Police and army bomb disposal teams need a tracked robot that goes to a suspect object while its operator stays behind cover. It drives through buildings, up public stairs and over rough ground. It looks at the object, picks it up or opens what hides it, and carries it away. It must turn round indoors, work by radio or tether, and hold its load when power or link fails. A person beside it must be able to stop it at once.

It works in rain, dust and mud, in short missions with long waits. Any battery that gives off gas must be aired to EN 62485-2. Teams keep a robot for many years, so repair with ordinary tools matters.

This is a premium product: reliability comes before price, though buyers do compare offers. The maker is a small special-vehicle firm with machining, sheet-metal, welding, painting and assembly shops, and the usual outside suppliers of castings, mouldings, gears, drives and electronics.

| Target or limit | Value |
|---|---|
| Yearly volume | 60 |
| Payload at full stretch | 11 kg |
| Working height of the gripper | floor to 1.8 m |
| Reach beyond the front of the tracks | 1.0 m |
| Widest object gripped | 250 mm |
| Height of the main camera's view | at least 700 mm |
| Stairs | 35°, risers up to 190 mm |
| Speed on the flat | at least 0.3 m/s |
| Width, for doors | at most 700 mm |
| Length over the tracks, for the van | at most 1,600 mm |
| Mass, ready to work | at most 200 kg |
| Supply and running time | 24 V, 3 h of mixed work |
| Pull when hauled out by a rope | 1,700 N |
| Weather | rain and splashed mud |

# The design

**Stairs set the length on the ground**

With 190 mm risers at 35°, the stair edges lie 190 / sin 35° = 331 mm apart. A body short enough to turn indoors, with 430 mm between axles, would at times stand on one edge and rock. A centre of mass more than 215 / tan 35° = 307 mm up would also fall behind its rear axle.

One rigid track could be longer, but it would sweep its full length at every turn. Swinging tracks at the front alone would leave the rear axle as the tipping line. So I put a swinging articulator, 370 mm between its axles, at each corner. Lowered 3°, their undersides line up with the main tracks, and 1,169 mm of track always spans three edges. With level articulators the length is 2 × (215 + 370 + 111) = 1,392 mm. Upright, they leave 690 mm over the main tracks.

My working mass is 160 kg. The pieces add up to 183, or 194 with the load, and the drives must be judged by that.

**Four drives on two axles**

A track drive is 260 mm long with reducer, motor and brake. Two in line need 520 mm, but only 492 mm lies between their mounting faces. An articulator drive is 225 mm long, so one of each fits with 7 mm to spare. The track drives therefore sit on diagonally opposite corners, and each track takes the motion to its other wheel.

Each track drive gives 110 N m at a 116 mm pitch radius, or 948 N. The two give 1,897 N, and a 35° slope asks 194 × 9.81 × sin 35° = 1,092 N. At 30 rpm the robot does 0.36 m/s.

One drive swings a pair of articulators, joined by a 45 × 3 mm steel tube. Lifting one end of the loaded robot takes 952 N × 0.37 m = 352 N m; balancing all of it on one pair takes 704. A reducer that fits the 91 mm bore of the hollow axle is rated 125 N m. A last planetary stage inside the wheel, with 21 and 87 teeth, raises that to 500 N m, with 650 at peak: enough to lift one end, but not to balance. 

Each wheel turns on a sleeve that swings with the articulator, and the sleeve turns on a fixed gear housing. One double sprocket carries both the main and the articulator track.

**Tracks that don't stretch**

A track's peak pull is 200 / 0.116 = 1.7 kN. Plain rubber of 64 × 8 mm would see 3.3 MPa and stretch out of pitch. I mould natural rubber round a woven aramid band 58 mm wide, which stretches about 0.15 %. No stock belt has these lugs and cleats, and 360 tracks a year in two lengths justify two moulds.

**An arm that folds along itself**

The shoulder stands 462 mm high and 117 mm ahead of the front axle. The links are 637 and 485 mm, with 470 mm from wrist to fingertips: 1,592 mm in all. The tips reach 1.23 m beyond level tracks and 2.05 m high.

A turntable under the shoulder would aim the arm without moving the tracks, but it would add a large bearing and another drive. The tracks aim it. The elbow stands 97 mm ahead of the upper tube's centreline. Were it on that line, two 70 mm tubes would collide; so placed, the forearm folds to within about 5° of parallel.

With the arm level, the shoulder carries:

- payload: 11 × 9.81 × 1.562 = 169 N m
- hand: 6.5 × 9.81 × 1.3 = 83 N m
- forearm: 9 × 9.81 × 0.9 = 79 N m
- upper arm with elbow drive: 9.5 × 9.81 × 0.5 = 47 N m

That is 378 N m on estimated masses. Linear actuators don't suit the 230° of travel. A 50:1 worm motor with a 50:1 planetary reducer gives 400 N m. The elbow needs about 165 N m, but I use the same drive there: it costs weight and saves a second kind of spare. The tubes, 70 × 70 × 4 mm aluminium, see 378,000 / 22,000 = 17 MPa. The forearm's 62 mm inside also takes the 56 mm wrist motor.

Stretched forward with its load, the arm tips the robot about the front axle with some 420 N m. The other 135 kg hold it with 135 × 9.81 × 0.215 = 285. About level front articulators the figures are about 290 and 775. So the front articulators must lie on the floor for a full stretch. The controller lets the arm go further than 0.4 m ahead of the shoulder only while they lie 3° to 30° below level, and keeps them there until the arm is back. Within 0.4 m, arm and load tip the robot about the front axle with at most (25 + 11) × 9.81 × (0.4 + 0.117) = 183 N m, against the 285. That is for a level floor; on slopes the operator keeps the front articulators down, and the arm's reach there is to be tested.

**Wrist and gripper**

Wrist pitch needs 11 × 9.81 × 0.44 = 47 N m, plus about 12 for the hand. A 45 N m gear motor with an 11:15 chain gives 61. For roll, a load held 100 mm off the axis asks 11 N m; the strain wave drive is rated 15.

A lead screw closes two parallel jaws and locks itself, so the gripper needs no brake. With 2,900 N on the nut, a jaw gets at least about 265 N before friction; I count on 220, still to be tested. Holding 108 N between two pads at a friction of 0.5 takes 108 N. The jaws open to 290 mm.

**Seeing the work**

A post lifts the main camera's window to 798 mm. On a 35° slope, a 3 kg head 50 mm off its axis asks 0.8 N m of pan, which has 2.5.  A second camera on the forearm watches the jaws.

**What 60 a year allows**

The hull is laser-cut and folded aluminium, welded. Castings would need patterns and would still need the same machining. Welding distorts, so the drive seats are faced and bored afterwards, 278 mm apart. Articulator arms and brackets are cut plate; wheels, sleeves and drums are turned. Bought reducers come with their holes made, so at the chassis drives and the arm joints' outputs slotted spring pins carry the torque and give to the holes' scatter. Seven dowelled pairs of our own pieces are reamed together and marked.

**Power, leads and stopping**

Two 12 V, 35 Ah lead batteries lie low between the axles. They hold 840 Wh, or at most 280 W for three hours. Lithium would be lighter, but here the weight is useful ballast. Hooded vents in nose and rear wall air them.

The arm's harness makes one loose turn round the shoulder, runs up the upper arm in clips and plugs into the forearm. Arm and mast unplug at the deck. The deck box holds the radio, and the rear wall has a socket for the tether. The stop button cuts the motor contactor and drops all eight brakes without the processor; video stays on.

**Building and servicing it**

The hull is welded, machined and painted. Then come drives, articulators, torsion tubes and tracks, which the idlers' jack screws tension. Batteries and electronics go in from above before the cover closes. Arm, deck box and mast follow. The gripper comes off as a unit.

**Check against the brief**

- Volume: not shown. Only the tracks need moulds, but the shops' hours for 60 a year have to be worked out.
- Payload: to be tested. On estimated masses it takes 378 of 400 N m at the shoulder and 59 of 60 at the wrist, with the front articulators on the floor. The pieces' own masses must go into both sums before release.
- Working height: met, floor to 2.05 m.
- Reach: met, 1.23 m.
- Object width: met, 290 mm.
- Camera height: met, 798 mm.
- Stairs: thrust and length suffice; balance to be tested.
- Speed: met, 0.36 m/s.
- Width: met, 600 mm over the wheel discs.
- Length: met, 1,392 mm.
- Mass: to be tested. I work with 160 kg, but the pieces added up give 183.
- Supply: met, 24 V. Three hours: not shown, since lead batteries give less at this rate; the mean draw and the capacity left have to be worked out, then tested.
- Hauling out: met; 1,700 N on the eye's two 13 × 12 mm sections is 5 MPa, and 1,700 / (120 × 4) = 4 MPa shears the wall along the eye's upper edge, even without the floor's help. Even annealed, 5052 yields only at about 65.
- Rain and mud: to be tested.
- Battery airing: met. Twelve sealed cells of 35 Ah need 0.05 × 12 × 8 × 35 / 1,000 = 0.168 m³/h, or 28 × 0.168 = 4.7 cm² at each end; each vent has 5.3.
- Stopping and holding: the button on the deck box's rear face cuts the motors, as the processor is to do after 0.5 s without the link; brakes hold the arm and a self-locking screw the jaws; to be tested.
- Radio or tether: both have their place; range to be tested.
- Turning indoors: the upright tracks need a 907 mm circle; the arm must be folded back, to be tested.
- Repair and long service: not shown. Screws take ordinary keys and spanners, but pressed bearings need a press; what a team can change itself, and how long tracks, bushes and gears last, has to be worked out.
- Cost: not costed; parts and hours must be priced before any offer.

Weak spots I accept:

- With the jaws over 105 mm open, the controller stops the wrist's rise at 20°, and over 240 mm at 12°, to clear the camera bar.
- Loads above 11 kg would have to hang straight down from the wrist, and can't be allowed until shoulder, grip and tipping are worked out for them.
- Changing batteries or the main fuse means taking off the cover in a workshop; buyers have yet to be asked whether that will do.
- Pieces reamed together are replaced as sets.

One I don't accept is a lift without a limit: at 183 kg plus 11 kg of load, balancing on one articulator pair takes 194 × 9.81 × 0.37 = 704 N m, over the drive's peak, and there is no slip clutch. So the power stages' current limits stop the lift at the rated 500 N m, and the controller then sets the brake. Lifting one end takes half of the 704, or 352, and stays possible. A standing load of 704 is also above the gear set's rated 500, and puts 704 × 21 / 87 = 170 on the gear motor's reducer, rated 125: their makers must confirm static ratings that cover this, or stronger ones must go in. Whether brake and gears hold 704 is then to be tested before release. The model still lacks all the controller's limits named here: on the arm's reach and the articulators' rise, on the wrist's rise with the jaws open, and on this lift. Its show even stretches the empty arm with the front articulators 4° above level. The robot can't be released until the controller keeps these limits.

design.py (build123d, millimetres) builds the pieces and their assembly, and ends with product, the parts list, where each made piece names the folder of its shop programs. Its other words: bodies: what moves as one, the first standing still; joins: how the copies of a body hold; joints: a tree, each at 0 in the pose drawn; stops: copies that meet at the end of a range; loops: pins that close a linkage; couples: gears, screws, belts and cables; followers: pushed along until they touch; cables: drawn only; order: each copy with the way it comes from, and how far; show: about six seconds of the product at work; pushed: stays until it is moved on; in_place: wound, tied or threaded where it sits; carries: the load of its use; yearly: how many are made in a year; spec: the ratings, loads, sizes and flows of such a product; drives: what moves each axis; tools: tool points with their payload; unit: two parts of one bought reducer or screw; tolerances: datums, sizes and fits that matter, by piece. Part 1 of 6:

FILE: design.py
"""Six-track bomb disposal robot. x points to the rear, y to the robot's right, z up."""
import math
from collections import namedtuple

from build123d import *


# ---- Running gear. A size that ends in _W is a distance from the centre plane.
AXLE_X, AXLE_Z = 215, 130
ARM_L, FRONT_LIFT, REAR_LIFT = 370, 26, 21
SPROCKET_R, SPROCKET_TEETH, SPROCKET_L, DISC_R = 112, 12, 125, 116
TIP_R, TIP_TEETH, TIP_L, TIP_DISC_R = 93, 10, 56, 96
BELT_T, CLEAT_H, CLEAT_FOOT, CLEAT_TOP = 8, 10, 42, 32
LUG_R, GROOVE_R = 8, 9  # drive lugs inside the belts
CORD_T, CORD_EDGE, CORD_PIN = 2, 3, (5, 5)  # aramid band on the pitch line, rubber beside it, and marks of the mould pins that hold it
MAIN_CLEATS, MAIN_TRACK_B, MAIN_TRACK_W = 27, 64, 230
ARM_CLEATS, ARM_TRACK_B, ARM_TRACK_W = 24, 50, 171
IDLER_R, IDLER_L, MAIN_IDLER_Z, ARM_IDLER = 26, 55, 185, (190, 56)
IDLER_SLOT, IDLER_EDGE, IDLER_JACK_L = (14.4, 34, 3), 27, 20  # a jack screw in the plate's upper edge sets each idler along its slot, by 8 mm either way
ARM_W, ARM_T, WHEEL_W, GUIDE_T, SKID_T = 150, 12, 170, 4, 50
REDUCER_W, HUB_W, CLAMP_W, DISC_W = 246, 262, 268, 277  # faces inside the wheel
HOUSING_R, SLEEVE_R, SLEEVE_BORE_R, CLAMP_R, CLAMP_BORE_R, CLAMP_T = 50, 60, 52.5, 63, 50, 6  # hollow axle
WHEEL_POCKET, WHEEL_RIM_R, WHEEL_HUB_Z, WHEEL_WEB, WHEEL_RIB = (98.5, 74), 99, (8, 98), (52, 60), (53, 59)
TIP_POCKET, TIP_RIM_R, TIP_WEB = (79.5, 30), 80, 48
TORSION_U, TORSION_D, TORSION_WALL, TORSION_L, TORSION_FLANGE = 108, 45, 3, 296, (44, 92, 8)
TRACK_SPLINE, SUN_SPLINE = (6, 28, 34, 7), (6, 18, 22, 5)  # ISO 14 straight-sided splines 6 x 28 x 34 and 6 x 18 x 22
# An articulator's last gear stage lies in its wheel: the planets stand and the ring turns the arms. 500 N m there is 125 N m at the gear motor, a kerb's 940 is 235.
FINAL_MODULE, SUN_TEETH, PLANET_TEETH, PLANET_COUNT, FINAL_FACE, FINAL_FLOAT, SWING_RATIO = 1.5, 21, 33, 3, 16, 0.25, 435
RING_TEETH = SUN_TEETH + 2 * PLANET_TEETH
REDUCER_D, REDUCER_L, TRACK_MOTOR, SWING_MOTOR, BRAKE = 90, 105, (80, 125), (63, 90), (56, 30)

# ---- Hull
HULL_W, SIDE_T, NOSE_R, COLUMN_X = 140, 15, 70, 174
WALL_T, BEND_R, FLOOR_Z, FLOOR_T, RIM_Z, RIM_T, RIM_B = 4, 5, 270, 6, 402, 12, 18
BODY_FRONT, BODY_REAR, BODY_W = -232, 335, 135
SPONSON_FRONT, SPONSON_REAR, SPONSON_W = -120, 120, 190
GUSSET_X, GUSSET_Z, NOSE_X, SHELF_Z, SHELF_T = -348, 362, -320, 358, 15
GASKET_T, GASKET_SQUEEZE, COVER_T = 2, 0.4, 8
DECK_Z = RIM_Z + GASKET_T - GASKET_SQUEEZE + COVER_T
INNER_W, BELLY_W = BODY_W - WALL_T, HULL_W - SIDE_T
OUTRIGGER, OUTRIGGER_Z, OUTRIGGER_W = (80, 80, 4, 6), 110, 217  # tube: width, height, wall, corner
BATTERY, BATTERY_X, BATTERY_Z, HATCH = (130, 195, 164), 70, AXLE_Z - NOSE_R + WALL_T, (336, 202)
BATTERY_BAR, BAR_SCREW_X, HOLD_DOWN = (392, 30, 15), 184, (40, 9, 3, 70)  # hold-down: foot, its height, its rubber and its stud
LINER, TRAY_H, TRAY_T, TRAY_R = (2 * BATTERY_X + BATTERY[0] + 14, BATTERY[1] + 14), 30, 3, 4  # two rubber liners take up the batteries' tolerance
TOW_EYE_Z, TOW_EYE_T = FLOOR_Z, 12  # it pulls in line with the floor

# ---- Arm. The upper arm runs along its own z; forearm and hand point along -x.
SHOULDER, UPPER_LEAN, FOREARM_DIP, HAND_ROLL = (-332, 0, 462), 8.5, 4.2, -12
UPPER_L, ELBOW_OFFSET, CRANK_ANGLE, FOREARM_L = 630, 97, 55, 485
UPPER_TUBE, FOREARM_TUBE = (70, 70, 4, 6), (70, 70, 4, 6)
SHOULDER_DRUM_R, SHOULDER_DRUM_W, ELBOW_DRUM_R, ELBOW_DRUM_W = 82, 42, 54, 56
CHEEK_W, CHEEK_T, CHEEK_R, FOOT_T, CONE_H = 44, 15, 90, 12, 16
COLLAR, COLLAR_Z = (80, 124, 12), 93
WRIST_W, WRIST_T, WRIST_R = 35, 10, 41
CRANK_L = ELBOW_OFFSET / math.sin(math.radians(CRANK_ANGLE))
KNEE_Z = UPPER_L - ELBOW_OFFSET / math.tan(math.radians(CRANK_ANGLE))
REST, REST_FOOT, REST_Z, BUFFER_T, ELBOW_TRAVEL = (90, 54, 12), 50, 197, 6, 210  # the wrist plates of the folded forearm lie on the rest's buffer
BUFFER_EDGE = (ELBOW_OFFSET - UPPER_TUBE[0] / 2 - REST[1] - BUFFER_T, UPPER_L - REST_Z - REST[2] / 2)
ELBOW_FOLD = 90 + UPPER_LEAN - FOREARM_DIP + math.degrees(math.atan2(*BUFFER_EDGE) - math.asin(WRIST_R / math.hypot(*BUFFER_EDGE)))
JOINT_REDUCER_R, JOINT_REDUCER_L, JOINT_PILOT_R, COUPLING_AF = 50, 76, 31, 12
SHOULDER_COUPLING_L, ELBOW_COUPLING_L = 80, 103
WORM_OFFSET, WORM_BOX_T, WORM_MOTOR_R, WORM_MOTOR_END, ELBOW_MOTOR_DIP, ELBOW_MOTOR_W = 31, 52, 26, 150, 22, 72
JOINT_BRAKE = (46, 30)
FORK_W, FORK_T, FORK_H, LEFT_FORK_R, YOKE_X, TUBE_X = 58, 12, 68, 39, -68, (-108, -385)
CHAIN_PITCH, CHAIN_ROLLER, CHAIN_PIN, CHAIN_H, CHAIN_B, TOOTH_B = 12.7, 8.51, (4.45, 17), 11.8, (7.75, 14.5), 7.2  # ISO 606 08B-1
CHAIN_TEETH, CHAIN_LINKS, CHAIN_L, CHAIN_W = (15, 11), 34, 132, 56.5  # on wrist and motor: 2.0 kN at 60 N m, of 17.8 kN breaking load
SHOE, SHOE_AT, SHOE_R, JACK_L, JACK_SEAT = (24, 8, 23.6), (60, -21.2), 40, 16, 3.1  # a jack screw seated in the shoe tensions the chain's slack run
CHAIN_COVER_H, CHAIN_COVER_WALL, CHAIN_COVER_RIB, PITCH_SHAFT_AF, PITCH_SHAFT_W = 26, 2, (95, 40, 5), 13, (-44.5, 68.5)
ROLL_BOX, ROLL_FRONT, ROLL_PLATE_T = (70, 68), 130, 4
ROLL_SPLIT, ROLL_TAIL_R = 18, 98.5  # the wrist's two housings part between the wrist plates, and the rear one is rounded about the pitch axis
WRIST_MOTOR_D, WRIST_CAN_D, WRIST_MOTOR_CAN, WRIST_MOTOR_BOSS, WRIST_MOTOR_THREAD_L = 36, 35.8, 57, (22, 2.5), 7
WRIST_MOTOR_SHAFT, WRIST_MOTOR_FLAT = (8, 20), (7, 15)  # across and long
ROLL_GEARBOX_L, ROLL_BRAKE, GRIP_GEARBOX_L, GRIP_ENCODER, GRIP_PLUG = 26.5, (46, 25), 39.5, (0.9 * WRIST_CAN_D, 14), (15, 5, 4.5)
WAVE_D, WAVE_L, WAVE_RING_T, WAVE_CUP_R, WAVE_BOSS, WAVE_RATIO = 60, 12.5, 5, 21.5, (26, 5), 120  # short-cup strain wave set, size 17: 0.2 N m x 120 x 70 % = 16.8 N m
TRUNNION_W, PITCH_MOTOR_W, TOOL_PAD_B, TOOL_PAD_T = ROLL_BOX[1] / 2, WRIST_W - FOREARM_TUBE[2], 54, 6
BRACKET_W, BRACKET_T, BRACKET_X, BRACKET_BASE_T, BRACKET_GUSSET, BAR_Z = 79, 12, (-305, -205), 10, (60, 58, 8), 102
ARM_CAMERA, ARM_CAMERA_X = (55, 56, 63), -477
ARM_CAMERA_OUT = 13  # the camera hangs outboard of its bar, so that the palm swings past the lens

# ---- Gripper: x from the wrist axis toward the tips, y across.
PALM_H, PALM_REAR, PALM_FRONT, FINGER_TIP = 36, 160, 257, 470
INNER_PIVOT, OUTER_PIVOT, LINK_L, LINK_R, LINK_T = (188, 36), (168, 60), 120, 7.5, 5
JAW_W, PAD, LINK_OPEN = 28, (60, 34, 2), 77
JAW_L, JAW_TOE, LINK_SEAT, LINK_FLOAT = 65, 0.3, 4.5, 0.25  # the jaws toe in by the pivots' play, so that the pads bear flat
NUT_PIN_W, NUT_PIN, LEVER_SET, GRIP_LEAD = 16, (6, 50), 31, 1.5
NUT_B, NUT_H, NUT_X, NUT_NOTCH_W = 45.6, 32, (-7, 11, 25), 9.5  # from the pins: the nut's two legs reach back past the lead screw's hub, its thread lies ahead
SLIDE_D, SLIDE_AF, SLIDE_H, SLIDE_FLANGE_T = 13, 10, 7, 2  # a bronze block on each end of a pin bears in the link's fork with 27 MPa at the rated grip
LEVER = INNER_PIVOT[1] - NUT_PIN_W
LINK_SHUT = -math.degrees(math.asin(JAW_W / LINK_L))

# ---- Mast and deck box
MAST, POST, POST_L, MAST_FOOT = (28, -143), (90, 90, 3, 5), 210, (136, 92, 8)
CAP_H, CAP_SPIGOT, CAP_SPIGOT_H, PAN_FLANGE_Z, PAN_PLATE_T = 40, 83.6, 28, 47, 6
PAN_MODULE, PAN_GEAR_TEETH, PAN_PINION_TEETH, PAN_BACKLASH, PAN_FACE, PAN_MOTOR_PLATE_T = 1, 36, 18, 0.06, 8, 4
NECK, NECK_AT, NECK_WALL, NECK_COVER_T, TILT_Z, TILT_GAP = (62, 170, 49), (-9, 43), 10, 3, 134, 8
CASE, CASE_L, CASE_END_T, WINDOW_D, WINDOW_Z, WINDOW_RIM_B = (75, 100, 4, 6), 178, 4, 42, 9, 4
LAMP_R, LAMP_L, LAMP_Z, LAMP_X = 26, 74, 35, 20
BOX_FRONT, BOX_REAR, BOX_W, BOX_H, BOX_RIDGE, BOX_SLOPE, BOX_T, BOX_R, BOX_FEET, BOX_LIP = 58, 372, 95, 153, 222, 25, 2, 3, 8, 14
BOX_TRAY_T, BOX_TRAY_R, BOX_TRAY_B = 4, 5, 184
BOARD, BOARD_HOLES, STANDOFF_H = (190, 64, 1.6), [(x, y) for x in (-90, 0, 90) for y in (-27, 27)], 10
BOARD_PLUGS = {"supply": (-72, -22), "mast": (-24, -22), "contactor": (20, -22), "brakes": (62, -22),
               "arm": (-58, 22), "potentiometer": (-18, 22), "stages": (16, 22), "tether": (36, 22), "deck box": (66, 22)}

# ---- Bearings (bore, outside, width) and fits
WHEEL_BEARING, TIP_BEARING, DRUM_BEARING, STUB_BEARING = (120, 136, 8), (25, 47, 12), (140, 156, 8), (20, 42, 12)
ELBOW_BEARING, PITCH_BEARING, ROLL_BEARING, PAN_BEARING, TILT_BEARING = (60, 72, 7), (35, 55, 10), (45, 58, 7), (20, 32, 7), (15, 24, 5)
PAN_TOP_BEARING, PITCH_BUSH, PITCH_TAIL_BUSH = (20, 42, 12), (16, 18, 10), (12, 14, 10)
THRUST_BEARING, THRUST_BALLS, THRUST_BUSH, THRUST_WASHER = (10, 24, 9), (10, 4.762), (10, 12, 10), (8.2, 18, 1.5)
SNAP_RING = (58.8, 0.85, 1.7)  # ISO 464 ring of the pitch bearings: outside, thickness, and its near flank from the bearing's face
LIP = 2  # the shoulder behind an outer ring
SLIP, RUN, TIGHT = 0.02, 0.04, 0.01  # taken off the radius of a pilot, of a journal, and of an outer ring's N7 seat
FIRM = 0.006  # added to the radius of an inner ring's k5 seat and of an m6 dowel; the ball bearings have C3 play
PITCH = {3: 0.5, 4: 0.7, 5: 0.8, 6: 1.0, 8: 1.25, 10: 1.5, 12: 1.5, 16: 1.5, 32: 1.5}  # ISO 261; from M12 they are gland threads
CLEARANCE = {3: 3.4, 4: 4.5, 5: 5.5, 6: 6.6, 8: 9, 10: 11}  # ISO 273 medium
COUNTERBORE = {4: 8, 5: 9.5, 6: 11, 8: 14, 10: 17.5}
SUNK_HEAD = 2.24  # ISO 10642 head, in screw diameters
CENTRE = [(0, 0)]
UP, DOWN, LEFT, RIGHT, AHEAD, BEHIND = (0, 0, 1), (0, 0, -1), (0, -1, 0), (0, 1, 0), (-1, 0, 0), (1, 0, 0)


# ================================================================ Features
Drilling = namedtuple("Drilling", "at along d depth through tap thread sink bore bore_depth ream", defaults=(True, 0, 0, 0, 0, 0, False))


def polar(r, angle):
    return r * math.cos(math.radians(angle)), r * math.sin(math.radians(angle))


def bolt_circle(d, count, start=0, centre=(0, 0)):
    return [(centre[0] + x, centre[1] + y) for x, y in (polar(d / 2, start + 360 * k / count) for k in range(count))]


def corners(dx, dy, centre=(0, 0)):
    return [(centre[0] + i * dx / 2, centre[1] + j * dy / 2) for i, j in ((-1, -1), (1, -1), (1, 1), (-1, 1))]


def from_top(points, z):
    return [((x, y, z), DOWN) for x, y in points]


def from_below(points, z=0):
    return [((x, y, z), UP) for x, y in points]


def from_side(points, along):
    return [(p, along) for p in points]


def from_rim(r, z, angles):
    return [((*polar(r, a), z), (*polar(-1, a), 0)) for a in angles]


def plain(d, mouths, depth):
    return [Drilling(at, along, d, depth) for at, along in mouths]


def blind(d, mouths, depth):
    return [Drilling(at, along, d, depth, False) for at, along in mouths]


def h7(d, mouths, depth, lead_in=0.5):
    return [Drilling(at, along, d, depth, sink=lead_in and d + 2 * lead_in, ream=True) for at, along in mouths]


def n7(bearing, mouths, depth=None):
    return h7(bearing[1] - 2 * TIGHT, mouths, depth or bearing[2])


def dowel_seats(d, mouths, depth):
    """Reamed undersize in the piece that keeps the pin."""
    return h7(d - 2 * TIGHT, mouths, depth)


def dowel_holes(d, mouths, depth):
    """Blind, and reamed H7 in the piece that comes off."""
    return [h._replace(through=False) for h in h7(d, mouths, depth)]


def idler_slot(x, y):
    width, length, r = IDLER_SLOT
    return rectangle(x - width / 2, x + width / 2, y - length / 2, y + length / 2, r)


def idler_jack_hole(x, y):
    return tapped(6, from_side([(x, y + IDLER_EDGE + 0.5, ARM_T / 2)], LEFT), IDLER_EDGE + 0.5 - IDLER_SLOT[1] / 2)


def k5(bearing):
    return bearing[0] / 2 + FIRM


def cleared(m, mouths, depth):
    return plain(CLEARANCE[m], mouths, depth)


def sunk(m, mouths, depth):
    return [Drilling(at, along, CLEARANCE[m], depth, sink=SUNK_HEAD * m) for at, along in mouths]


def counterbored(m, mouths, depth, seat):
    return [Drilling(at, along, CLEARANCE[m], depth, bore=COUNTERBORE[m], bore_depth=seat) for at, along in mouths]


def tapped(m, mouths, depth):
    return [Drilling(at, along, m - PITCH[m], depth, True, m, depth) for at, along in mouths]


def tapped_blind(m, mouths, thread, spare_pitches=3):
    return [Drilling(at, along, m - PITCH[m], thread + spare_pitches * PITCH[m], False, m, thread) for at, along in mouths]


def drill(holes):
    """Cuts holes with their countersinks, counterbores, threads and drill points."""
    tools = []
    for h in holes:
        r = (h.tap or h.d) / 2
        mouth = [(h.sink / 2, 0), (r, h.sink / 2 - r)] if h.sink else [(h.bore / 2, 0), (h.bore / 2, h.bore_depth), (r, h.bore_depth)] if h.bore else [(r, 0)]
        end = [(r, h.depth), (0, h.depth)] if h.through else [(r, h.thread), (h.d / 2, h.thread)] * bool(h.tap) + [(h.d / 2, h.depth), (0, h.depth + 0.3 * h.d)]
        with BuildPart(mode=Mode.PRIVATE) as tool:
            revolve(half_section([(0, 0), *mouth, *end]), Axis.Z)
        tools.append(Plane(h.at, z_dir=h.along).location * tool.part)
    add(tools, mode=Mode.SUBTRACT)


def chamfered(profile):
    """Corners (r, z) of a turned section; a third number chamfers that corner."""
    points = []
    for before, corner, after in zip(profile[-1:] + profile[:-1], profile, profile[1:] + profile[:1]):
        for other in (before, after) if len(corner) > 2 else (None,):
            share = corner[2] / math.dist(corner[:2], other[:2]) if other else 0
            points.append(tuple(c + (o - c) * share for c, o in zip(corner[:2], other or corner)))
    return points


def land(seat_r, bearing, places):
    """The corners of the shoulder between two outer rings."""
    r, near, far = bearing[1] / 2 - 2.5, places[0] + bearing[2], places[1]
    return [(seat_r, far), (r, far), (r, near), (seat_r, near)]


def half_section(profile):
    with BuildSketch(Plane.XZ) as sketch:
        with BuildLine():
            Polyline(*chamfered(profile), close=True)
        make_face()
    return sketch.sketch


def outline(points, plane=Plane.XY):
    """A polygon of corners (x, y); a third number rounds that corner."""
    turn = sum(a[0] * b[1] - a[1] * b[0] for a, b in zip(points, points[1:] + points[:1]))
    with BuildSketch(plane) as sketch:
        Polygon(*[p[:2] for p in points[::1 if turn > 0 else -1]], align=None)
        for x, y, r in (p for p in points if len(p) > 2 and p[2] > 0):
            fillet(sketch.vertices().sort_by_distance((x, y, 0))[0], r)
    return sketch.sketch


def rectangle(x0, x1, y0, y1, r=0):
    return [(x0, y0, r), (x1, y0, r), (x1, y1, r), (x0, y1, r)]


def centred(length, width, r=0):
    return rectangle(-length / 2, length / 2, -width / 2, width / 2, r)


def ring(outer, inner=0, z=0, centre=(0, 0)):
    with BuildSketch(Plane.XY.offset(z)) as sketch:
        with Locations(centre):
            Circle(outer)
            if inner:
                Circle(inner, mode=Mode.SUBTRACT)
    return sketch.sketch


def arc_slot(r, middle, half_angle, width, z=0):
    with BuildSketch(Plane.XY.offset(z)) as sketch:
        with BuildLine(mode=Mode.PRIVATE):
            arc = CenterArc((0, 0), r, middle - half_angle, 2 * half_angle)
        SlotArc(arc, width)
    return sketch.sketch


def hexagon(across, z=0):
    with BuildSketch(Plane.XY.offset(z)) as sketch:
        RegularPolygon(across / 2, 6, major_radius=False)
    return sketch.sketch


def beside_flats(across, z):
    with BuildSketch(Plane.XY.offset(z)) as sketch:
        with Locations((-across, 0), (across, 0)):
            Rectangle(across, 2 * across)
    return sketch.sketch


def box_section(size, z=0):
    width, height, wall, r = size
    with BuildSketch(Plane.XY.offset(z)) as sketch:
        RectangleRounded(width, height, r)
        RectangleRounded(width - 2 * wall, height - 2 * wall, r - wall, mode=Mode.SUBTRACT)
    return sketch.sketch


def spline_outline(spline, play=0):
    count, minor, major, width = spline
    points = []
    for k in range(count):
        for d, way in ((minor, -1), (major, -1), (major, 0), (major, 1), (minor, 1)):
            points.append(polar(d / 2 - play, 360 * k / count + way * math.degrees(math.asin((width - 2 * play) / (d - 2 * play)))))
        points.append(polar(minor / 2 - play, 360 * (k + 0.5) / count))
    return points


def folded(path, t, r):
    """The section of a bent sheet: path is its face on the right hand, the metal lies to the left."""
    ways = [math.atan2(b[1] - a[1], b[0] - a[0]) for a, b in zip(path, path[1:])]
    near, far = [], []
    for (x, y), a, b in zip(path, ways[:1] + ways, ways + ways[-1:]):
        turn = math.remainder(b - a, math.tau)
        reach, mid = t / math.cos(turn / 2), a + turn / 2
        near.append((x, y, (r + t * (turn > 0)) * bool(turn)))
        far.append((x - reach * math.sin(mid), y + reach * math.cos(mid), (r + t * (turn < 0)) * bool(turn)))
    return near + far[::-1]


def belt_runs(wheels):
    """For each wheel (x, y, r; r < 0 presses from outside): it, the next one, heading and length of the run between, and the wrap on the next."""
    pairs = list(zip(wheels, wheels[1:] + wheels[:1]))
    heads = [math.degrees(math.atan2(b[1] - a[1], b[0] - a[0]) + math.asin((a[2] - b[2]) / math.dist(a[:2], b[:2]))) for a, b in pairs]
    return [(a, b, h, math.sqrt(math.dist(a[:2], b[:2]) ** 2 - (a[2] - b[2]) ** 2), (after - h) % math.copysign(360, b[2]))
            for (a, b), h, after in zip(pairs, heads, heads[1:] + heads[:1])]


def on_wheel(wheel, heading, out=0):
    x, y = polar(wheel[2] + out, heading - 90)
    return wheel[0] + x, wheel[1] + y


def wrapped(wheels, out=0):
    """The face inside a belt that is laid round the wheels."""
    with BuildSketch() as sketch:
        with BuildLine():
            for a, b, heading, _, wrap in belt_runs(wheels):
                Line(on_wheel(a, heading, out), on_wheel(b, heading, out))
                ThreePointArc(*[on_wheel(b, heading + wrap * k / 2, out) for k in range(3)])
        make_face()
    return sketch.sketch


def belt_length(wheels):
    return sum(run + math.radians(wrap) * b[2] for _, b, _, run, wrap in belt_runs(wheels))


def along_belt(wheels, s):
    """The place s along the belt: x the way it runs, y inward."""
    s %= belt_length(wheels)
    for a, b, heading, run, wrap in belt_runs(wheels):
        if s <= run:
            return Location(on_wheel(a, heading), heading) * Pos(s, 0)
        turned = math.degrees((s - run) / b[2])
        if abs(turned) <= abs(wrap):
            return Location(on_wheel(b, heading + turned), heading + turned)
        s -= run + math.radians(wrap) * b[2]


def gear_outline(teeth, z=0):
    """Involute teeth of 20 degrees, with one tooth on +x."""
    pitch_r = PAN_MODULE * teeth / 2
    base, root, tip = pitch_r * math.cos(math.radians(20)), pitch_r - 1.25 * PAN_MODULE, pitch_r + PAN_MODULE

    def half(r):
        roll = [math.acos(min(base / v, 1)) for v in (pitch_r, r)]
        return math.degrees((math.pi * PAN_MODULE / 2 - PAN_BACKLASH) / (2 * pitch_r) + math.tan(roll[0]) - roll[0] - math.tan(roll[1]) + roll[1])

    radii = [root + (tip - root) * k / 5 for k in range(6)]
    with BuildSketch(Plane.XY.offset(z)) as sketch:
        with BuildLine():
            for at in (360 * k / teeth for k in range(teeth)):
                Spline(*[polar(r, at - half(r)) for r in radii])
                ThreePointArc(polar(tip, at - half(tip)), polar(tip, at), polar(tip, at + half(tip)))
                Spline(*[polar(r, at + half(r)) for r in radii[::-1]])
                ThreePointArc(polar(root, at + half(root)), polar(root, at + 180 / teeth), polar(root, at + 360 / teeth - half(root)))
        make_face()
    return sketch.sketch


# ================================================================ Hull, welded from aluminium plate
def hull_plan(inset, front=BODY_FRONT, end_r=0):
    """The upper hull seen from above, inset from the outer faces of its walls."""
    inside, outside = BEND_R + min(inset, WALL_T), BEND_R + WALL_T - min(inset, WALL_T)
    half = [(front + inset, BODY_W - inset, end_r), (SPONSON_FRONT + inset, BODY_W - inset, inside), (SPONSON_FRONT + inset, SPONSON_W - inset, outside),
            (SPONSON_REAR - inset, SPONSON_W - inset, outside), (SPONSON_REAR - inset, BODY_W - inset, inside), (BODY_REAR - inset, BODY_W - inset, end_r)]
    return [(x, -y, r) for x, y, r in half] + half[::-1]


HOUSING_BOLTS, HOUSING_DOWELS = bolt_circle(118, 6, 30), bolt_circle(118, 3)  # the dowels take the drive's reaction
AXLES, FLANGE_SEAT_D, FLANGE_SEAT_H = [(-AXLE_X, 0), (AXLE_X, 0)], 135, 1  # faced after welding: the gear housings on them set the articulators' end play
FLANGE_SEAT_Z = SIDE_T - FLANGE_SEAT_H
FLANGE_SEATS, HOUSING_PILOTS = plain(FLANGE_SEAT_D, from_top(AXLES, SIDE_T), FLANGE_SEAT_H), h7(2 * HOUSING_R, from_top(AXLES, FLANGE_SEAT_Z), FLANGE_SEAT_Z)
HULL_PORT = tapped(12, from_top([(40, 107)], SIDE_T), SIDE_T)  # for the leak test of the welds
HULL_DOWEL_SEATS = h7(8 - 2 * TIGHT, from_top([(end * (AXLE_X - x), y) for end in (-1, 1) for x, y in HOUSING_DOWELS], SIDE_T), SIDE_T, FLANGE_SEAT_H + 0.5)
HULL_SIDE_HOLES = tapped_blind(6, from_top([(end * AXLE_X + x, y) for end in (-1, 1) for x, y in HOUSING_BOLTS], SIDE_T), 10.5, 2) + HULL_DOWEL_SEATS + HULL_PORT
SIDE_POCKETS, SIDE_POCKET_H = [rectangle(x - 45, x + 45, -50, 125, 12) for x in (-100, 100)], 9  # inside, between outrigger and drive seats
WALL_PATH = [(GUSSET_X, -BODY_W), (SPONSON_FRONT, -BODY_W), (SPONSON_FRONT, -SPONSON_W), (SPONSON_REAR, -SPONSON_W), (SPONSON_REAR, -BODY_W), (BODY_REAR, -BODY_W)]
SOCKET_HOLE, SMALL_SOCKET_HOLE, SWITCH_HOLE = 20.4, 16.4, 22.4
ENTRY_AT, ENTRY, ENTRY_BOLTS = (280, 371), (36, 50, 10), corners(24, 32)  # the rear articulator's arm swings past the entry's face
ENTRY_OUTLINE, ENTRY_SLOT, ENTRY_POCKET_H = centred(*ENTRY[:2], 6), (10, 38, 3), 9.1  # the deck box's lead is potted in the entry's pocket, over a slot in gasket and wall
ENTRY_LEAD_Z, ENTRY_BEND_R, ENTRY_BEND = 4.9, 30, 60  # the lead comes in close along the wall, and bends into the hull under the entry
ENTRY_WAY = plain(8, from_side([(0, ENTRY[1] / 2, ENTRY_LEAD_Z)], LEFT), 8)
ENTRY_SCREWS = sunk(4, from_top(ENTRY_BOLTS, ENTRY[2]), ENTRY[2])
ENTRY_TAPS = tapped(4, from_side([(ENTRY_AT[0] + x, -BODY_W, ENTRY_AT[1] - FLOOR_Z + z) for x, z in ENTRY_BOLTS], RIGHT), WALL_T)
WALL_EDGE = [(GUSSET_X, 0), (BODY_REAR, 0), (BODY_REAR, RIM_Z - FLOOR_Z), (BODY_FRONT, RIM_Z - FLOOR_Z), (GUSSET_X, GUSSET_Z - FLOOR_Z)]
TETHER_SOCKET, CHARGE_SOCKET, ISOLATOR, VENT = (75, 355), (30, 355), (-75, 355), (-20, 362)  # in the rear wall
NOSE_VENT, NOSE_WAY_D = (85, 305), 32  # air for the batteries comes in through the nose and leaves by the rear vent, as EN 62485-2 asks
VENT_HOLE, NOSE_VENT_HOLE = (tapped(32, from_top([(y, z - FLOOR_Z)], WALL_T), WALL_T) for y, z in (VENT, NOSE_VENT))
COVER_EDGE = 13
COVER_BOLTS = ([(x, side * (BODY_W - COVER_EDGE)) for side in (-1, 1) for x in (BODY_FRONT + COVER_EDGE, -135, 135, 197, 260, BODY_REAR - COVER_EDGE)]
               + [(x, side * (SPONSON_W - COVER_EDGE)) for side, between in ((-1, [-48]), (1, [-36, 36])) for x in (SPONSON_FRONT + COVER_EDGE, *between, SPONSON_REAR - COVER_EDGE)]
               + [(x, y) for x in (BODY_FRONT + COVER_EDGE, BODY_REAR - COVER_EDGE) for y in (-40, 40)])
MAST_BOLTS, BOX_BOLTS = corners(114, 30), corners(200, 130, (195, 0))  # their threads pass through the cover and are set with sealant
DECK_SOCKETS = {"harness": (-160, 98), "shoulder": (-140, -95), "elbow": (-124, 98), "potentiometer": (-190, 66), "mast": MAST}
CABLE_POST, CABLE_POST_H = (-203, 120), 60  # holds the arm's leads inboard of the articulator
COVER_SCREWS = sunk(5, from_top(COVER_BOLTS, COVER_T), COVER_T)
COVER_HOLES = (COVER_SCREWS + tapped(6, from_top([(MAST[0] + x, MAST[1] + y) for x, y in MAST_BOLTS] + BOX_BOLTS, COVER_T), COVER_T)
               + tapped(5, from_top([CABLE_POST], COVER_T), COVER_T))
RIM_HOLES = tapped_blind(5, from_top(COVER_BOLTS, RIM_T), 8, 2)
MAST_WAY_D = 60  # room for the plug in the post's foot

# Units on the hull's floor: their places and the span of their screws
STAGE_AT, STAGE_BOLTS = [(255, y) for y in (-74, 0, 74)], corners(80, 60)
CONTACTOR_AT, FUSE_AT, CONVERTER_AT, BOARD_AT, UNIT_BOLTS = (65, -138), (0, -137), (-65, -138), (0, 135), [(-27, 0), (27, 0)]
DIODE_AT, DIODE_BOLTS, UNIT_FOOT_T = (-188, -90), [(-15, 0), (15, 0)], 5
UNIT_SCREWS = ([(a + x, b + y) for a, b in STAGE_AT for x, y in STAGE_BOLTS]
               + [(a + x, b + y) for a, b in (CONTACTOR_AT, FUSE_AT, CONVERTER_AT) for x, y in UNIT_BOLTS] + [(DIODE_AT[0] + x, DIODE_AT[1] + y) for x, y in DIODE_BOLTS])
STANDOFFS = [(BOARD_AT[0] + x, BOARD_AT[1] + y) for x, y in BOARD_HOLES]
BAR_BOLTS = [(-BAR_SCREW_X, 0), (BAR_SCREW_X, 0)]
FLOOR_HOLES = [h for m, points in ((4, UNIT_SCREWS), (3, STANDOFFS), (6, BAR_BOLTS)) for h in tapped(m, from_top(points, FLOOR_T), FLOOR_T)]
BAR_SCREWS = cleared(6, from_top(BAR_BOLTS, BATTERY_BAR[2] / 2), BATTERY_BAR[2])
HOLD_DOWN_HOLES = tapped(8, from_top([(-BATTERY_X, 0), (BATTERY_X, 0)], BATTERY_BAR[2] / 2), BATTERY_BAR[2])
TRAY_PATH = [(0, LINER[1] / 2), (LINER[0] / 2, LINER[1] / 2), (LINER[0] / 2, -LINER[1] / 2), (0, -LINER[1] / 2)]
FOOT_BOLTS, FOOT_DOWELS = [(x, y) for x in (-304, -277, -250) for y in (-82, 82)], [(-277, -25), (-277, 25)]
SHELF_HOLES = tapped(10, from_top(FOOT_BOLTS, SHELF_T), SHELF_T) + dowel_seats(8, from_top(FOOT_DOWELS, SHELF_T), SHELF_T)
MAIN_SKID_BOLTS = [(x, 56) for x in (-68, 0, 68)]
OUTRIGGER_HALF = [(82, 36, 6), (82, 76, 6), (50, 110, 20), (50, 170, 20), (22, MAIN_IDLER_Z + IDLER_EDGE, 10)]
OUTRIGGER_OUTLINE = OUTRIGGER_HALF + [(-x, y, r) for x, y, r in OUTRIGGER_HALF[::-1]]
OUTRIGGER_HOLES = tapped(8, from_top(MAIN_SKID_BOLTS, ARM_T), ARM_T) + idler_jack_hole(0, MAIN_IDLER_Z)


def make_hull_side():
    with BuildPart() as side:
        with BuildSketch():
            SlotCenterToCenter(2 * AXLE_X, 2 * NOSE_R)
            Rectangle(2 * COLUMN_X, FLOOR_Z - AXLE_Z, align=(Align.CENTER, Align.MIN))
        extrude(amount=SIDE_T)
        for pocket in SIDE_POCKETS:
            extrude(outline(pocket), SIDE_POCKET_H, mode=Mode.SUBTRACT)
        drill(FLANGE_SEATS)
        drill(HOUSING_PILOTS + HULL_SIDE_HOLES)
    return side.part


def make_belly_shell():
    with BuildPart() as shell:
        with BuildSketch(Plane.XZ):
            SlotCenterToCenter(2 * AXLE_X, 2 * NOSE_R)
            SlotCenterToCenter(2 * AXLE_X, 2 * (NOSE_R - WALL_T), mode=Mode.SUBTRACT)
            Rectangle(2 * AXLE_X, 4 * NOSE_R, align=(Align.MAX, Align.CENTER), mode=Mode.SUBTRACT)
            Rectangle(COLUMN_X - WALL_T, 2 * NOSE_R, align=Align.MIN, mode=Mode.SUBTRACT)
        extrude(amount=BELLY_W, both=True)
    return shell.part


def make_bulkhead():
    with BuildPart() as plate:
        extrude(outline(rectangle(-BELLY_W, BELLY_W, 0, FLOOR_Z - AXLE_Z - NOSE_R)), WALL_T)
    return plate.part


def make_battery_tray():
    with BuildPart() as tray:
        extrude(outline(folded(TRAY_PATH, TRAY_T, TRAY_R)), TRAY_H)
    return tray.part


def make_battery_liner():
    with BuildPart() as liner:
        with BuildSketch():
            RectangleRounded(*LINER, 8)
            with Locations((-BATTERY_X, 0), (BATTERY_X, 0)):
                RectangleRounded(*BATTERY[:2], 3, mode=Mode.SUBTRACT)
        extrude(amount=TRAY_H / 2)
    return liner.part


def make_hull_floor():
    with BuildPart() as floor:
        extrude(outline(hull_plan(WALL_T, NOSE_X)), FLOOR_T)
        extrude(outline(centred(*HATCH, 6)), FLOOR_T, mode=Mode.SUBTRACT)
        drill(FLOOR_HOLES)
    return floor.part


def side_wall():
    with BuildPart() as wall:
        extrude(outline(folded(WALL_PATH, WALL_T, BEND_R)), RIM_Z - FLOOR_Z)
        extrude(outline(WALL_EDGE, Plane.XZ), 2 * SPONSON_W, mode=Mode.INTERSECT)
    return wall.part


def make_left_wall():
    with BuildPart() as wall:
        add(side_wall())
        with BuildSketch(Plane.XZ.offset(INNER_W)):
            with Locations((ENTRY_AT[0], ENTRY_AT[1] - FLOOR_Z)):
                RectangleRounded(*ENTRY_SLOT)
        extrude(amount=WALL_T, mode=Mode.SUBTRACT)
        drill(ENTRY_TAPS)
    return wall.part


def make_wall_entry():
    with BuildPart() as entry:
        extrude(outline(ENTRY_OUTLINE), ENTRY[2])
        extrude(outline(centred(*ENTRY_SLOT)), ENTRY_POCKET_H, mode=Mode.SUBTRACT)
        drill(ENTRY_SCREWS + ENTRY_WAY)
    return entry.part


def make_entry_gasket():
    with BuildPart() as gasket:
        extrude(outline(ENTRY_OUTLINE), GASKET_T)
        extrude(outline(centred(*ENTRY_SLOT)), GASKET_T, mode=Mode.SUBTRACT)
        drill(cleared(4, from_below(ENTRY_BOLTS), GASKET_T))
    return gasket.part


def make_right_wall():
    left = side_wall()
    with BuildPart() as wall:
        mirror(left, Plane.XZ)
    return wall.part


def make_front_wall():
    with BuildPart() as wall:
        extrude(outline(rectangle(-INNER_W, INNER_W, FLOOR_T, RIM_Z - FLOOR_Z)), WALL_T)
        extrude(ring(NOSE_WAY_D / 2, centre=(0, 50)), WALL_T, mode=Mode.SUBTRACT)
    return wall.part


def make_rear_wall():
    with BuildPart() as wall:
        extrude(outline(rectangle(-INNER_W, INNER_W, 0, RIM_Z - FLOOR_Z)), WALL_T)
        for d, (y, z) in ((SOCKET_HOLE, TETHER_SOCKET), (SMALL_SOCKET_HOLE, CHARGE_SOCKET), (SWITCH_HOLE, ISOLATOR)):
            extrude(ring(d / 2, centre=(y, z - FLOOR_Z)), WALL_T, mode=Mode.SUBTRACT)
        drill(VENT_HOLE)
    return wall.part


def make_tow_eye():
    with BuildPart() as eye:
        extrude(outline([(0, -60), (50, -25, 15), (50, 25, 15), (0, 60)]), TOW_EYE_T)
        extrude(ring(11, centre=(26, 0)), TOW_EYE_T, mode=Mode.SUBTRACT)  # takes a tow rope or the tether's strain relief
    return eye.part


def make_nose_plate():
    with BuildPart() as plate:
        extrude(outline(rectangle(-INNER_W, INNER_W, 0, SHELF_Z - SHELF_T - FLOOR_Z)), WALL_T)
        drill(NOSE_VENT_HOLE)
    return plate.part


def make_shoulder_deck():
    with BuildPart() as shelf:
        extrude(outline(rectangle(NOSE_X, BODY_FRONT, -INNER_W, INNER_W)), SHELF_T)
        drill(SHELF_HOLES)
    return shelf.part


def make_hull_rim():
    with BuildPart() as rim:
        extrude(outline(hull_plan(WALL_T)), RIM_T)
        extrude(outline(hull_plan(WALL_T + RIM_B, end_r=BEND_R)), RIM_T, mode=Mode.SUBTRACT)
        drill(RIM_HOLES)
    return rim.part


def make_cover_gasket():
    with BuildPart() as gasket:
        extrude(outline(hull_plan(0, end_r=3)), GASKET_T)
        extrude(outline(hull_plan(WALL_T + RIM_B, end_r=BEND_R)), GASKET_T, mode=Mode.SUBTRACT)
        drill(cleared(5, from_top(COVER_BOLTS, GASKET_T), GASKET_T))
    return gasket.part


def make_top_cover():
    with BuildPart() as cover:
        extrude(outline(hull_plan(0, end_r=3)), COVER_T)
        for at in DECK_SOCKETS.values():
            extrude(ring(SOCKET_HOLE / 2, centre=at), COVER_T, mode=Mode.SUBTRACT)
        drill(COVER_HOLES)
    return cover.part


def make_battery_bar():
    with BuildPart() as bar:
        Box(*BATTERY_BAR)
        drill(BAR_SCREWS + HOLD_DOWN_HOLES)
    return bar.part


def make_outrigger_tube():
    with BuildPart() as tube:
        extrude(box_section(OUTRIGGER), OUTRIGGER_W - HULL_W)
    return tube.part


def make_outrigger_plate():
    with BuildPart() as plate:
        extrude(outline(OUTRIGGER_OUTLINE), ARM_T)
        extrude(outline(idler_slot(0, MAIN_IDLER_Z)), ARM_T, mode=Mode.SUBTRACT)
        extrude(ring(6, centre=(0, OUTRIGGER_Z - 24)), ARM_T, mode=Mode.SUBTRACT)  # drains the tube
        drill(OUTRIGGER_HOLES)
    return plate.part


# ================================================================ Hollow axles, wheels and tracks
# The gear housing stands still, the sleeve swings on it with the arm, and the wheel turns on the sleeve
HOUSING_L, HOUSING_FLANGE_R, HOUSING_FLANGE_Z, HOUSING_BORE_R, REDUCER_Z, SEAL_Z = 135, 67, 22, REDUCER_D / 2 + 0.5, REDUCER_W - BELLY_W, 128
SLEEVE_L, SLEEVE_FLANGE_R, SLEEVE_FLANGE_Z, BUSH_END_Z, BUSH_L = CLAMP_W - ARM_W, 81, 26, 100, 70
DRIVE_HUB_L, DRIVE_FLANGE_T, BROACH_R = 30, 8, 13.5
CARRIER_W, FINAL_W, RING_GEAR_R, RING_GEAR_T, GEAR_COVER_T = BELLY_W + HOUSING_L, CLAMP_W + CLAMP_T, 77, FINAL_FACE + 2 * FINAL_FLOAT, 4
CARRIER_T, PLANET_PIN, PLANETS = FINAL_W - CARRIER_W, (12, 30), bolt_circle(FINAL_MODULE * (SUN_TEETH + PLANET_TEETH), PLANET_COUNT, 90)
WHEEL_BEARING_Z, TIP_BEARING_Z, TIP_HUB_Z, DISC_L, DISC_RECESS, GEAR_RECESS = (10, 90), (4, 41), (4, 53), 23, 15, 19
TIP_AXLE_L, TIP_FLANGE_T, TIP_CAP_R, TIP_CAP_T = 61, 10, 34, 9
IDLER_FOOT_R, IDLER_FOOT_T, IDLER_SEAT_Z, IDLER_GAP, IDLER_BORE_L, IDLER_BOLT_Z = 23, 5, 4, 6.6, 49.8, 45
IDLER_NUT_R, IDLER_NUT_T, IDLER_BOSS_R, IDLER_BOSS_AF = 17, 4, 9, 14  # the nut's flatted boss runs in the slot, under the jack screw
GEAR_HOUSING = [(HOUSING_BORE_R, 0, 0.5), (HOUSING_R - SLIP, 0, 1), (HOUSING_R - SLIP, FLANGE_SEAT_Z), (HOUSING_FLANGE_R, FLANGE_SEAT_Z, 0.5), (HOUSING_FLANGE_R, HOUSING_FLANGE_Z, 0.5),
                (HOUSING_R - RUN, HOUSING_FLANGE_Z), (HOUSING_R - RUN, HOUSING_L, 1), (26, HOUSING_L, 0.5), (26, SEAL_Z), (20, SEAL_Z), (20, REDUCER_Z + 4),
                (30, REDUCER_Z + 4), (30, REDUCER_Z, 0.5), (HOUSING_BORE_R, REDUCER_Z)]
HOUSING_GROOVE, REDUCER_GROOVE = (48.5, 4, 6.8), (46.5, 18.5, 21.3)  # root radius and flanks for O-rings 97 x 2 and 89 x 2
SLEEVE_DOWELS, CARRIER_DOWELS, REDUCER_PINS = bolt_circle(148, 2), bolt_circle(76, 3, 30), bolt_circle(76, 3, 90)
REDUCER_BOLTS, SLEEVE_BOLTS, CLAMP_BOLTS, CLAMP_DOWELS = bolt_circle(76, 6), bolt_circle(148, 6, 30), bolt_circle(111, 6), bolt_circle(111, 6, 30)
RING_BOLTS, RING_PINS, FINAL_DOWEL = bolt_circle(144, 6), bolt_circle(144, 6, 30), (5, 16)  # pins take the torque from ring gear to plate and on to the sleeve
# Ring gear and reducers come with their holes drilled, so they take ISO 8752 spring pins, which give to the holes' scatter
RING_PIN, REDUCER_PIN = (5, 20, 1, 1, 0.6), (8, 20, 1.5, 1.8, 0.96)  # hole, length, wall, taper and fitted slot
HOUSING_SCREWS = sunk(6, from_top(HOUSING_BOLTS, HOUSING_FLANGE_Z), HOUSING_FLANGE_Z - FLANGE_SEAT_Z)
REDUCER_SCREWS = sunk(6, from_top(REDUCER_BOLTS, HOUSING_L), HOUSING_L - REDUCER_Z)
HOUSING_PIN_HOLES = (h7(8, from_top(HOUSING_DOWELS, HOUSING_FLANGE_Z), HOUSING_FLANGE_Z - FLANGE_SEAT_Z)
                     + dowel_seats(8, from_top(CARRIER_DOWELS, HOUSING_L), HOUSING_L - REDUCER_Z)
                     + plain(REDUCER_PIN[0], from_top(REDUCER_PINS, HOUSING_L), HOUSING_L - REDUCER_Z))
WHEEL_JOURNAL_R = WHEEL_BEARING[0] / 2 - SLIP / 2  # g6: the standing inner rings slide on with the wheel, between shoulder and clamp ring
SWING_SLEEVE = [(SLEEVE_BORE_R, 0, 1), (SLEEVE_R - RUN, 0, 1), (SLEEVE_R - RUN, ARM_T), (SLEEVE_FLANGE_R, ARM_T, 0.5), (SLEEVE_FLANGE_R, SLEEVE_FLANGE_Z, 0.5),
                (CLAMP_R, SLEEVE_FLANGE_Z), *[(r, WHEEL_W + WHEEL_BEARING_Z[0] - ARM_W) for r in (CLAMP_R, WHEEL_JOURNAL_R)], (WHEEL_JOURNAL_R, SLEEVE_L, 0.5),
                (HOUSING_R + 0.5, SLEEVE_L, 0.5), (HOUSING_R + 0.5, BUSH_END_Z), (SLEEVE_BORE_R, BUSH_END_Z)]
WHEEL_SPACER_Z, WHEEL_SPACER_L = WHEEL_BEARING_Z[0] + WHEEL_BEARING[2], WHEEL_BEARING_Z[1] - WHEEL_BEARING_Z[0] - WHEEL_BEARING[2]
WHEEL_SPACER = [(SLEEVE_R + 0.1, 0, 0.5), (CLAMP_R, 0, 0.3), (CLAMP_R, WHEEL_SPACER_L, 0.3), (SLEEVE_R + 0.1, WHEEL_SPACER_L, 0.5)]  # keeps the clamp's force off the balls
SLEEVE_HOLES = (tapped(6, from_top(SLEEVE_BOLTS, SLEEVE_FLANGE_Z), SLEEVE_FLANGE_Z - ARM_T) + dowel_seats(6, from_below(SLEEVE_DOWELS, ARM_T), SLEEVE_FLANGE_Z - ARM_T)
                + tapped_blind(4, from_top(CLAMP_BOLTS, SLEEVE_L), 11.5) + dowel_holes(FINAL_DOWEL[0], from_top(CLAMP_DOWELS, SLEEVE_L), 12))
OUTPUT_PLATE = [(CLAMP_BORE_R, 0, 0.5), (CLAMP_R, 0, 0.3), (CLAMP_R, 1), (RING_GEAR_R, 1, 0.5), (RING_GEAR_R, CLAMP_T, 0.5), (CLAMP_BORE_R, CLAMP_T)]
CLAMP_SCREWS, RING_SCREWS = sunk(4, from_top(CLAMP_BOLTS, CLAMP_T), CLAMP_T), sunk(4, from_top(RING_BOLTS, GEAR_COVER_T), GEAR_COVER_T)

GEAR_COVER_RECESS = plain(136, from_below(CENTRE), 1)  # the cover floats with the articulator, whose side load goes into the flanged bushes and not onto the gears
OUTPUT_PLATE_HOLES = (CLAMP_SCREWS + tapped(4, from_top(RING_BOLTS, CLAMP_T), CLAMP_T - 1) + dowel_seats(FINAL_DOWEL[0], from_top(CLAMP_DOWELS, CLAMP_T), CLAMP_T)
                      + plain(RING_PIN[0], from_top(RING_PINS, CLAMP_T), CLAMP_T - 1))
PLANET_CARRIER = [(25, 0, 0.5), (CLAMP_BORE_R - 0.5, 0, 0.5), (CLAMP_BORE_R - 0.5, CARRIER_T, 1), (25, CARRIER_T, 0.5)]
CARRIER_SCREWS = sunk(6, from_top(REDUCER_BOLTS, CARRIER_T), CARRIER_T)
CARRIER_HOLES = CARRIER_SCREWS + h7(8, from_below(CARRIER_DOWELS), CARRIER_T) + dowel_seats(PLANET_PIN[0], from_top(PLANETS, CARRIER_T), CARRIER_T)
DRIVE_BOLTS = bolt_circle(80, 6)
DRIVE_HUB = [(BROACH_R, 0, 0.3), (25, 0, 1), (25, DRIVE_HUB_L - DRIVE_FLANGE_T), (48, DRIVE_HUB_L - DRIVE_FLANGE_T, 0.5), (48, DRIVE_HUB_L, 0.5),
             (BROACH_R, DRIVE_HUB_L)]
DRIVE_HUB_HOLES = tapped(6, from_top(DRIVE_BOLTS, DRIVE_HUB_L), DRIVE_FLANGE_T)
WHEEL_SEAT_R, TIP_SEAT_R = (size[1] / 2 - TIGHT for size in (WHEEL_BEARING, TIP_BEARING))
DOUBLE_SPROCKET = [(WHEEL_RIM_R, 0, 0.5), (SPROCKET_R, 0, 0.5), (SPROCKET_R, WHEEL_RIB[0]), (DISC_R, WHEEL_RIB[0], 1), (DISC_R, WHEEL_RIB[1], 1), (SPROCKET_R, WHEEL_RIB[1]),
                   (SPROCKET_R, SPROCKET_L, 0.5), (WHEEL_RIM_R, SPROCKET_L, 1), (WHEEL_RIM_R, WHEEL_HUB_Z[1]), (WHEEL_SEAT_R, WHEEL_HUB_Z[1], 0.5),
                   *land(WHEEL_SEAT_R, WHEEL_BEARING, WHEEL_BEARING_Z), (WHEEL_SEAT_R, WHEEL_HUB_Z[0], 0.5), (WHEEL_RIM_R, WHEEL_HUB_Z[0])]
DISC_SCREW_ANGLES, DISC_SCREW_Z, DISC_SCREW_DROP = [180 / SPROCKET_TEETH + a for a in (0, 120, 240)], 115, 8.5  # in three teeth, under the track
WHEEL_GUIDE, TIP_GUIDE = (DISC_R, 95), (TIP_DISC_R, 72)
WHEEL_GUIDE_BOLTS, TIP_GUIDE_BOLTS = bolt_circle(211, 4, 180 / SPROCKET_TEETH), bolt_circle(173, 5, 180 / TIP_TEETH)
DISC_SCREW_WELLS = blind(16, from_rim(SPROCKET_R, DISC_SCREW_Z, DISC_SCREW_ANGLES), DISC_SCREW_DROP - 0.7)
DISC_SCREWS = sunk(6, from_rim(SPROCKET_R - DISC_SCREW_DROP, DISC_SCREW_Z, DISC_SCREW_ANGLES), 5.5)
SPROCKET_HOLES = tapped_blind(4, from_below(WHEEL_GUIDE_BOLTS), 10)
WHEEL_GUIDE_SCREWS, TIP_GUIDE_SCREWS = sunk(4, from_below(WHEEL_GUIDE_BOLTS), GUIDE_T), sunk(4, from_below(TIP_GUIDE_BOLTS), GUIDE_T)
DRIVE_DISC, WHEEL_DISC = ([(0, recess), (90, recess), (90, 0, 0.5), (WHEEL_RIM_R - RUN, 0, 1), (WHEEL_RIM_R - RUN, WHEEL_W + SPROCKET_L - DISC_W),
                           (DISC_R, WHEEL_W + SPROCKET_L - DISC_W, 0.5), (DISC_R, DISC_L, 1.5), (0, DISC_L)] for recess in (DISC_RECESS, GEAR_RECESS))
WHEEL_DISC_HOLES = tapped(6, from_rim(WHEEL_RIM_R, WHEEL_W + DISC_SCREW_Z - DISC_W, DISC_SCREW_ANGLES), 10)
DRIVE_SCREWS = sunk(6, from_top(DRIVE_BOLTS, DISC_L), DISC_L - DISC_RECESS)
TIP_SPROCKET = [(TIP_RIM_R, 0, 0.5), (TIP_R, 0, 0.5), (TIP_R, TIP_L - GUIDE_T), (TIP_DISC_R, TIP_L - GUIDE_T, 0.5), (TIP_DISC_R, TIP_L, 1.5), (40, TIP_L, 0.5), (40, TIP_HUB_Z[1]),
                (TIP_SEAT_R, TIP_HUB_Z[1], 0.5), *land(TIP_SEAT_R, TIP_BEARING, TIP_BEARING_Z), (TIP_SEAT_R, TIP_HUB_Z[0], 0.5), (TIP_RIM_R, TIP_HUB_Z[0])]
TIP_SPROCKET_HOLES = tapped_blind(4, from_below(TIP_GUIDE_BOLTS), 10)
TIP_BOLTS, TIP_PILOT_R = bolt_circle(44, 4, 45), 12.5
TIP_AXLE = [(0, -10), (TIP_PILOT_R - SLIP, -10, 1), (TIP_PILOT_R - SLIP, 0), (29, 0, 0.5), (29, TIP_FLANGE_T, 0.5), (15.5, TIP_FLANGE_T), (15.5, 12),
            (k5(TIP_BEARING), 12), (k5(TIP_BEARING), TIP_AXLE_L, 1), (0, TIP_AXLE_L)]
TIP_AXLE_HOLES, TIP_AXLE_THREAD = tapped(6, from_below(TIP_BOLTS), TIP_FLANGE_T), tapped_blind(10, from_top(CENTRE, TIP_AXLE_L), 20)
TIP_CAP = [(0, 0), (15.5, 0), (15.5, 1), (TIP_CAP_R, 1, 0.5), (TIP_CAP_R, TIP_CAP_T, 2), (0, TIP_CAP_T)]
TIP_CAP_SCREW = sunk(10, from_top(CENTRE, TIP_CAP_T), TIP_CAP_T)
IDLER_ROLLER = [(14, 0, 0.5), (IDLER_R, 0, 1.5), (IDLER_R, IDLER_L, 1.5), (19, IDLER_L, 0.5), (19, IDLER_BORE_L), (14, IDLER_BORE_L, 0.5)]
IDLER_AXLE = [(5.5, IDLER_SEAT_Z), (12.5 - RUN, IDLER_SEAT_Z, 0.3), (12.5 - RUN, 58), (17, 58), (17, 62, 1), (8.75, 62, 0.5), (8.75, IDLER_BOLT_Z), (5.5, IDLER_BOLT_Z)]
IDLER_FOOT = [(5.5, 0), (IDLER_FOOT_R, 0, 0.3), (IDLER_FOOT_R, IDLER_FOOT_T, 1), (12.5, IDLER_FOOT_T, 0.3), (12.5, IDLER_SEAT_Z), (5.5, IDLER_SEAT_Z)]
IDLER_NUT = [(0, -ARM_T - IDLER_NUT_T), (IDLER_NUT_R, -ARM_T - IDLER_NUT_T, 1), (IDLER_NUT_R, -ARM_T), (IDLER_BOSS_R, -ARM_T), (IDLER_BOSS_R, -1, 0.5), (0, -1)]
IDLER_NUT_THREAD = tapped(10, from_top(CENTRE, -1), ARM_T + IDLER_NUT_T - 1)

# Belts: pitch circles, and how the lugs fall into the sprockets
MAIN_WHEELS = [(-AXLE_X, 0, SPROCKET_R + BELT_T / 2), (AXLE_X, 0, SPROCKET_R + BELT_T / 2), (0, MAIN_IDLER_Z - AXLE_Z, -IDLER_R - CLEAT_H - BELT_T / 2)]
ARM_WHEELS = [(0, 0, SPROCKET_R + BELT_T / 2), (ARM_L, 0, TIP_R + BELT_T / 2), (*ARM_IDLER, -IDLER_R - CLEAT_H - BELT_T / 2)]
_, _, RUN_ANGLE, RUN_L, _ = belt_runs(ARM_WHEELS)[0]
MAIN_PHASE = AXLE_X + MAIN_WHEELS[0][2] * math.radians(180 / SPROCKET_TEETH - (FRONT_LIFT - REAR_LIFT) / 2)
ARM_PHASE = ARM_WHEELS[0][2] * math.radians((-math.degrees(MAIN_PHASE / MAIN_WHEELS[0][2]) - RUN_ANGLE - FRONT_LIFT) % (360 / SPROCKET_TEETH))
WHEEL_TURN = RUN_ANGLE - 90 + math.degrees(ARM_PHASE / ARM_WHEELS[0][2])
TIP_TURN = RUN_ANGLE - 90 + math.degrees((ARM_PHASE + 9 * belt_length(ARM_WHEELS) / ARM_CLEATS - RUN_L) / ARM_WHEELS[1][2])

SKID_DROP = SPROCKET_R - LUG_R - 0.2  # the skids back the lugs of the ground runs
MAIN_SKID = [(-128, AXLE_Z - SKID_DROP, 6), (128, AXLE_Z - SKID_DROP, 6), (138, 34, 3), (100, 75, 4), (-100, 75, 4), (-138, 34, 3)]
ARM_SKID = [(84, -SKID_DROP, 6), (300, -SKID_DROP, 6), (308, -97, 3), (277, -64, 4), (105, -64, 4), (75, -97, 3)]
ARM_SKID_BOLTS = [(160, -82), (255, -82)]
MAIN_SKID_HOLES, ARM_SKID_HOLES = cleared(8, from_top(MAIN_SKID_BOLTS, SKID_T), SKID_T), cleared(8, from_top(ARM_SKID_BOLTS, SKID_T), SKID_T)
ARM_SKID_TAPS = [tuple(Vector(p).rotate(Axis.Z, RUN_ANGLE))[:2] for p in ARM_SKID_BOLTS]
ARM_LOBES = [(0, 0, 90), (255, -55, 30), (ARM_L, 0, 46), (*ARM_IDLER, IDLER_EDGE)]
TORSION_BOLTS, TORSION_DOWELS = corners(28, 62), bolt_circle(72, 2, 90)  # the screws' heads clear the hull side with the articulator upright
SLEEVE_SCREWS, TIP_AXLE_SCREWS = cleared(6, from_below(SLEEVE_BOLTS), ARM_T), cleared(6, from_below([(ARM_L + x, y) for x, y in TIP_BOLTS]), ARM_T)
SLEEVE_PILOT, TIP_PILOT = (h7(2 * r, from_top([(x, 0)], ARM_T), ARM_T, 0) for r, x in ((SLEEVE_R, 0), (TIP_PILOT_R, ARM_L)))
ARM_HOLES = (SLEEVE_SCREWS + TIP_AXLE_SCREWS + h7(6, from_top(SLEEVE_DOWELS, ARM_T), ARM_T) + h7(8, from_below([(TORSION_U + x, y) for x, y in TORSION_DOWELS]), ARM_T)
             + tapped(8, from_top(ARM_SKID_TAPS + [(TORSION_U + x, y) for x, y in TORSION_BOLTS], ARM_T), ARM_T) + idler_jack_hole(*ARM_IDLER))
TORSION_SCREWS, TORSION_PIN_HOLES = cleared(8, from_below(TORSION_BOLTS), TORSION_FLANGE[2]), dowel_seats(8, from_below(TORSION_DOWELS), TORSION_FLANGE[2])
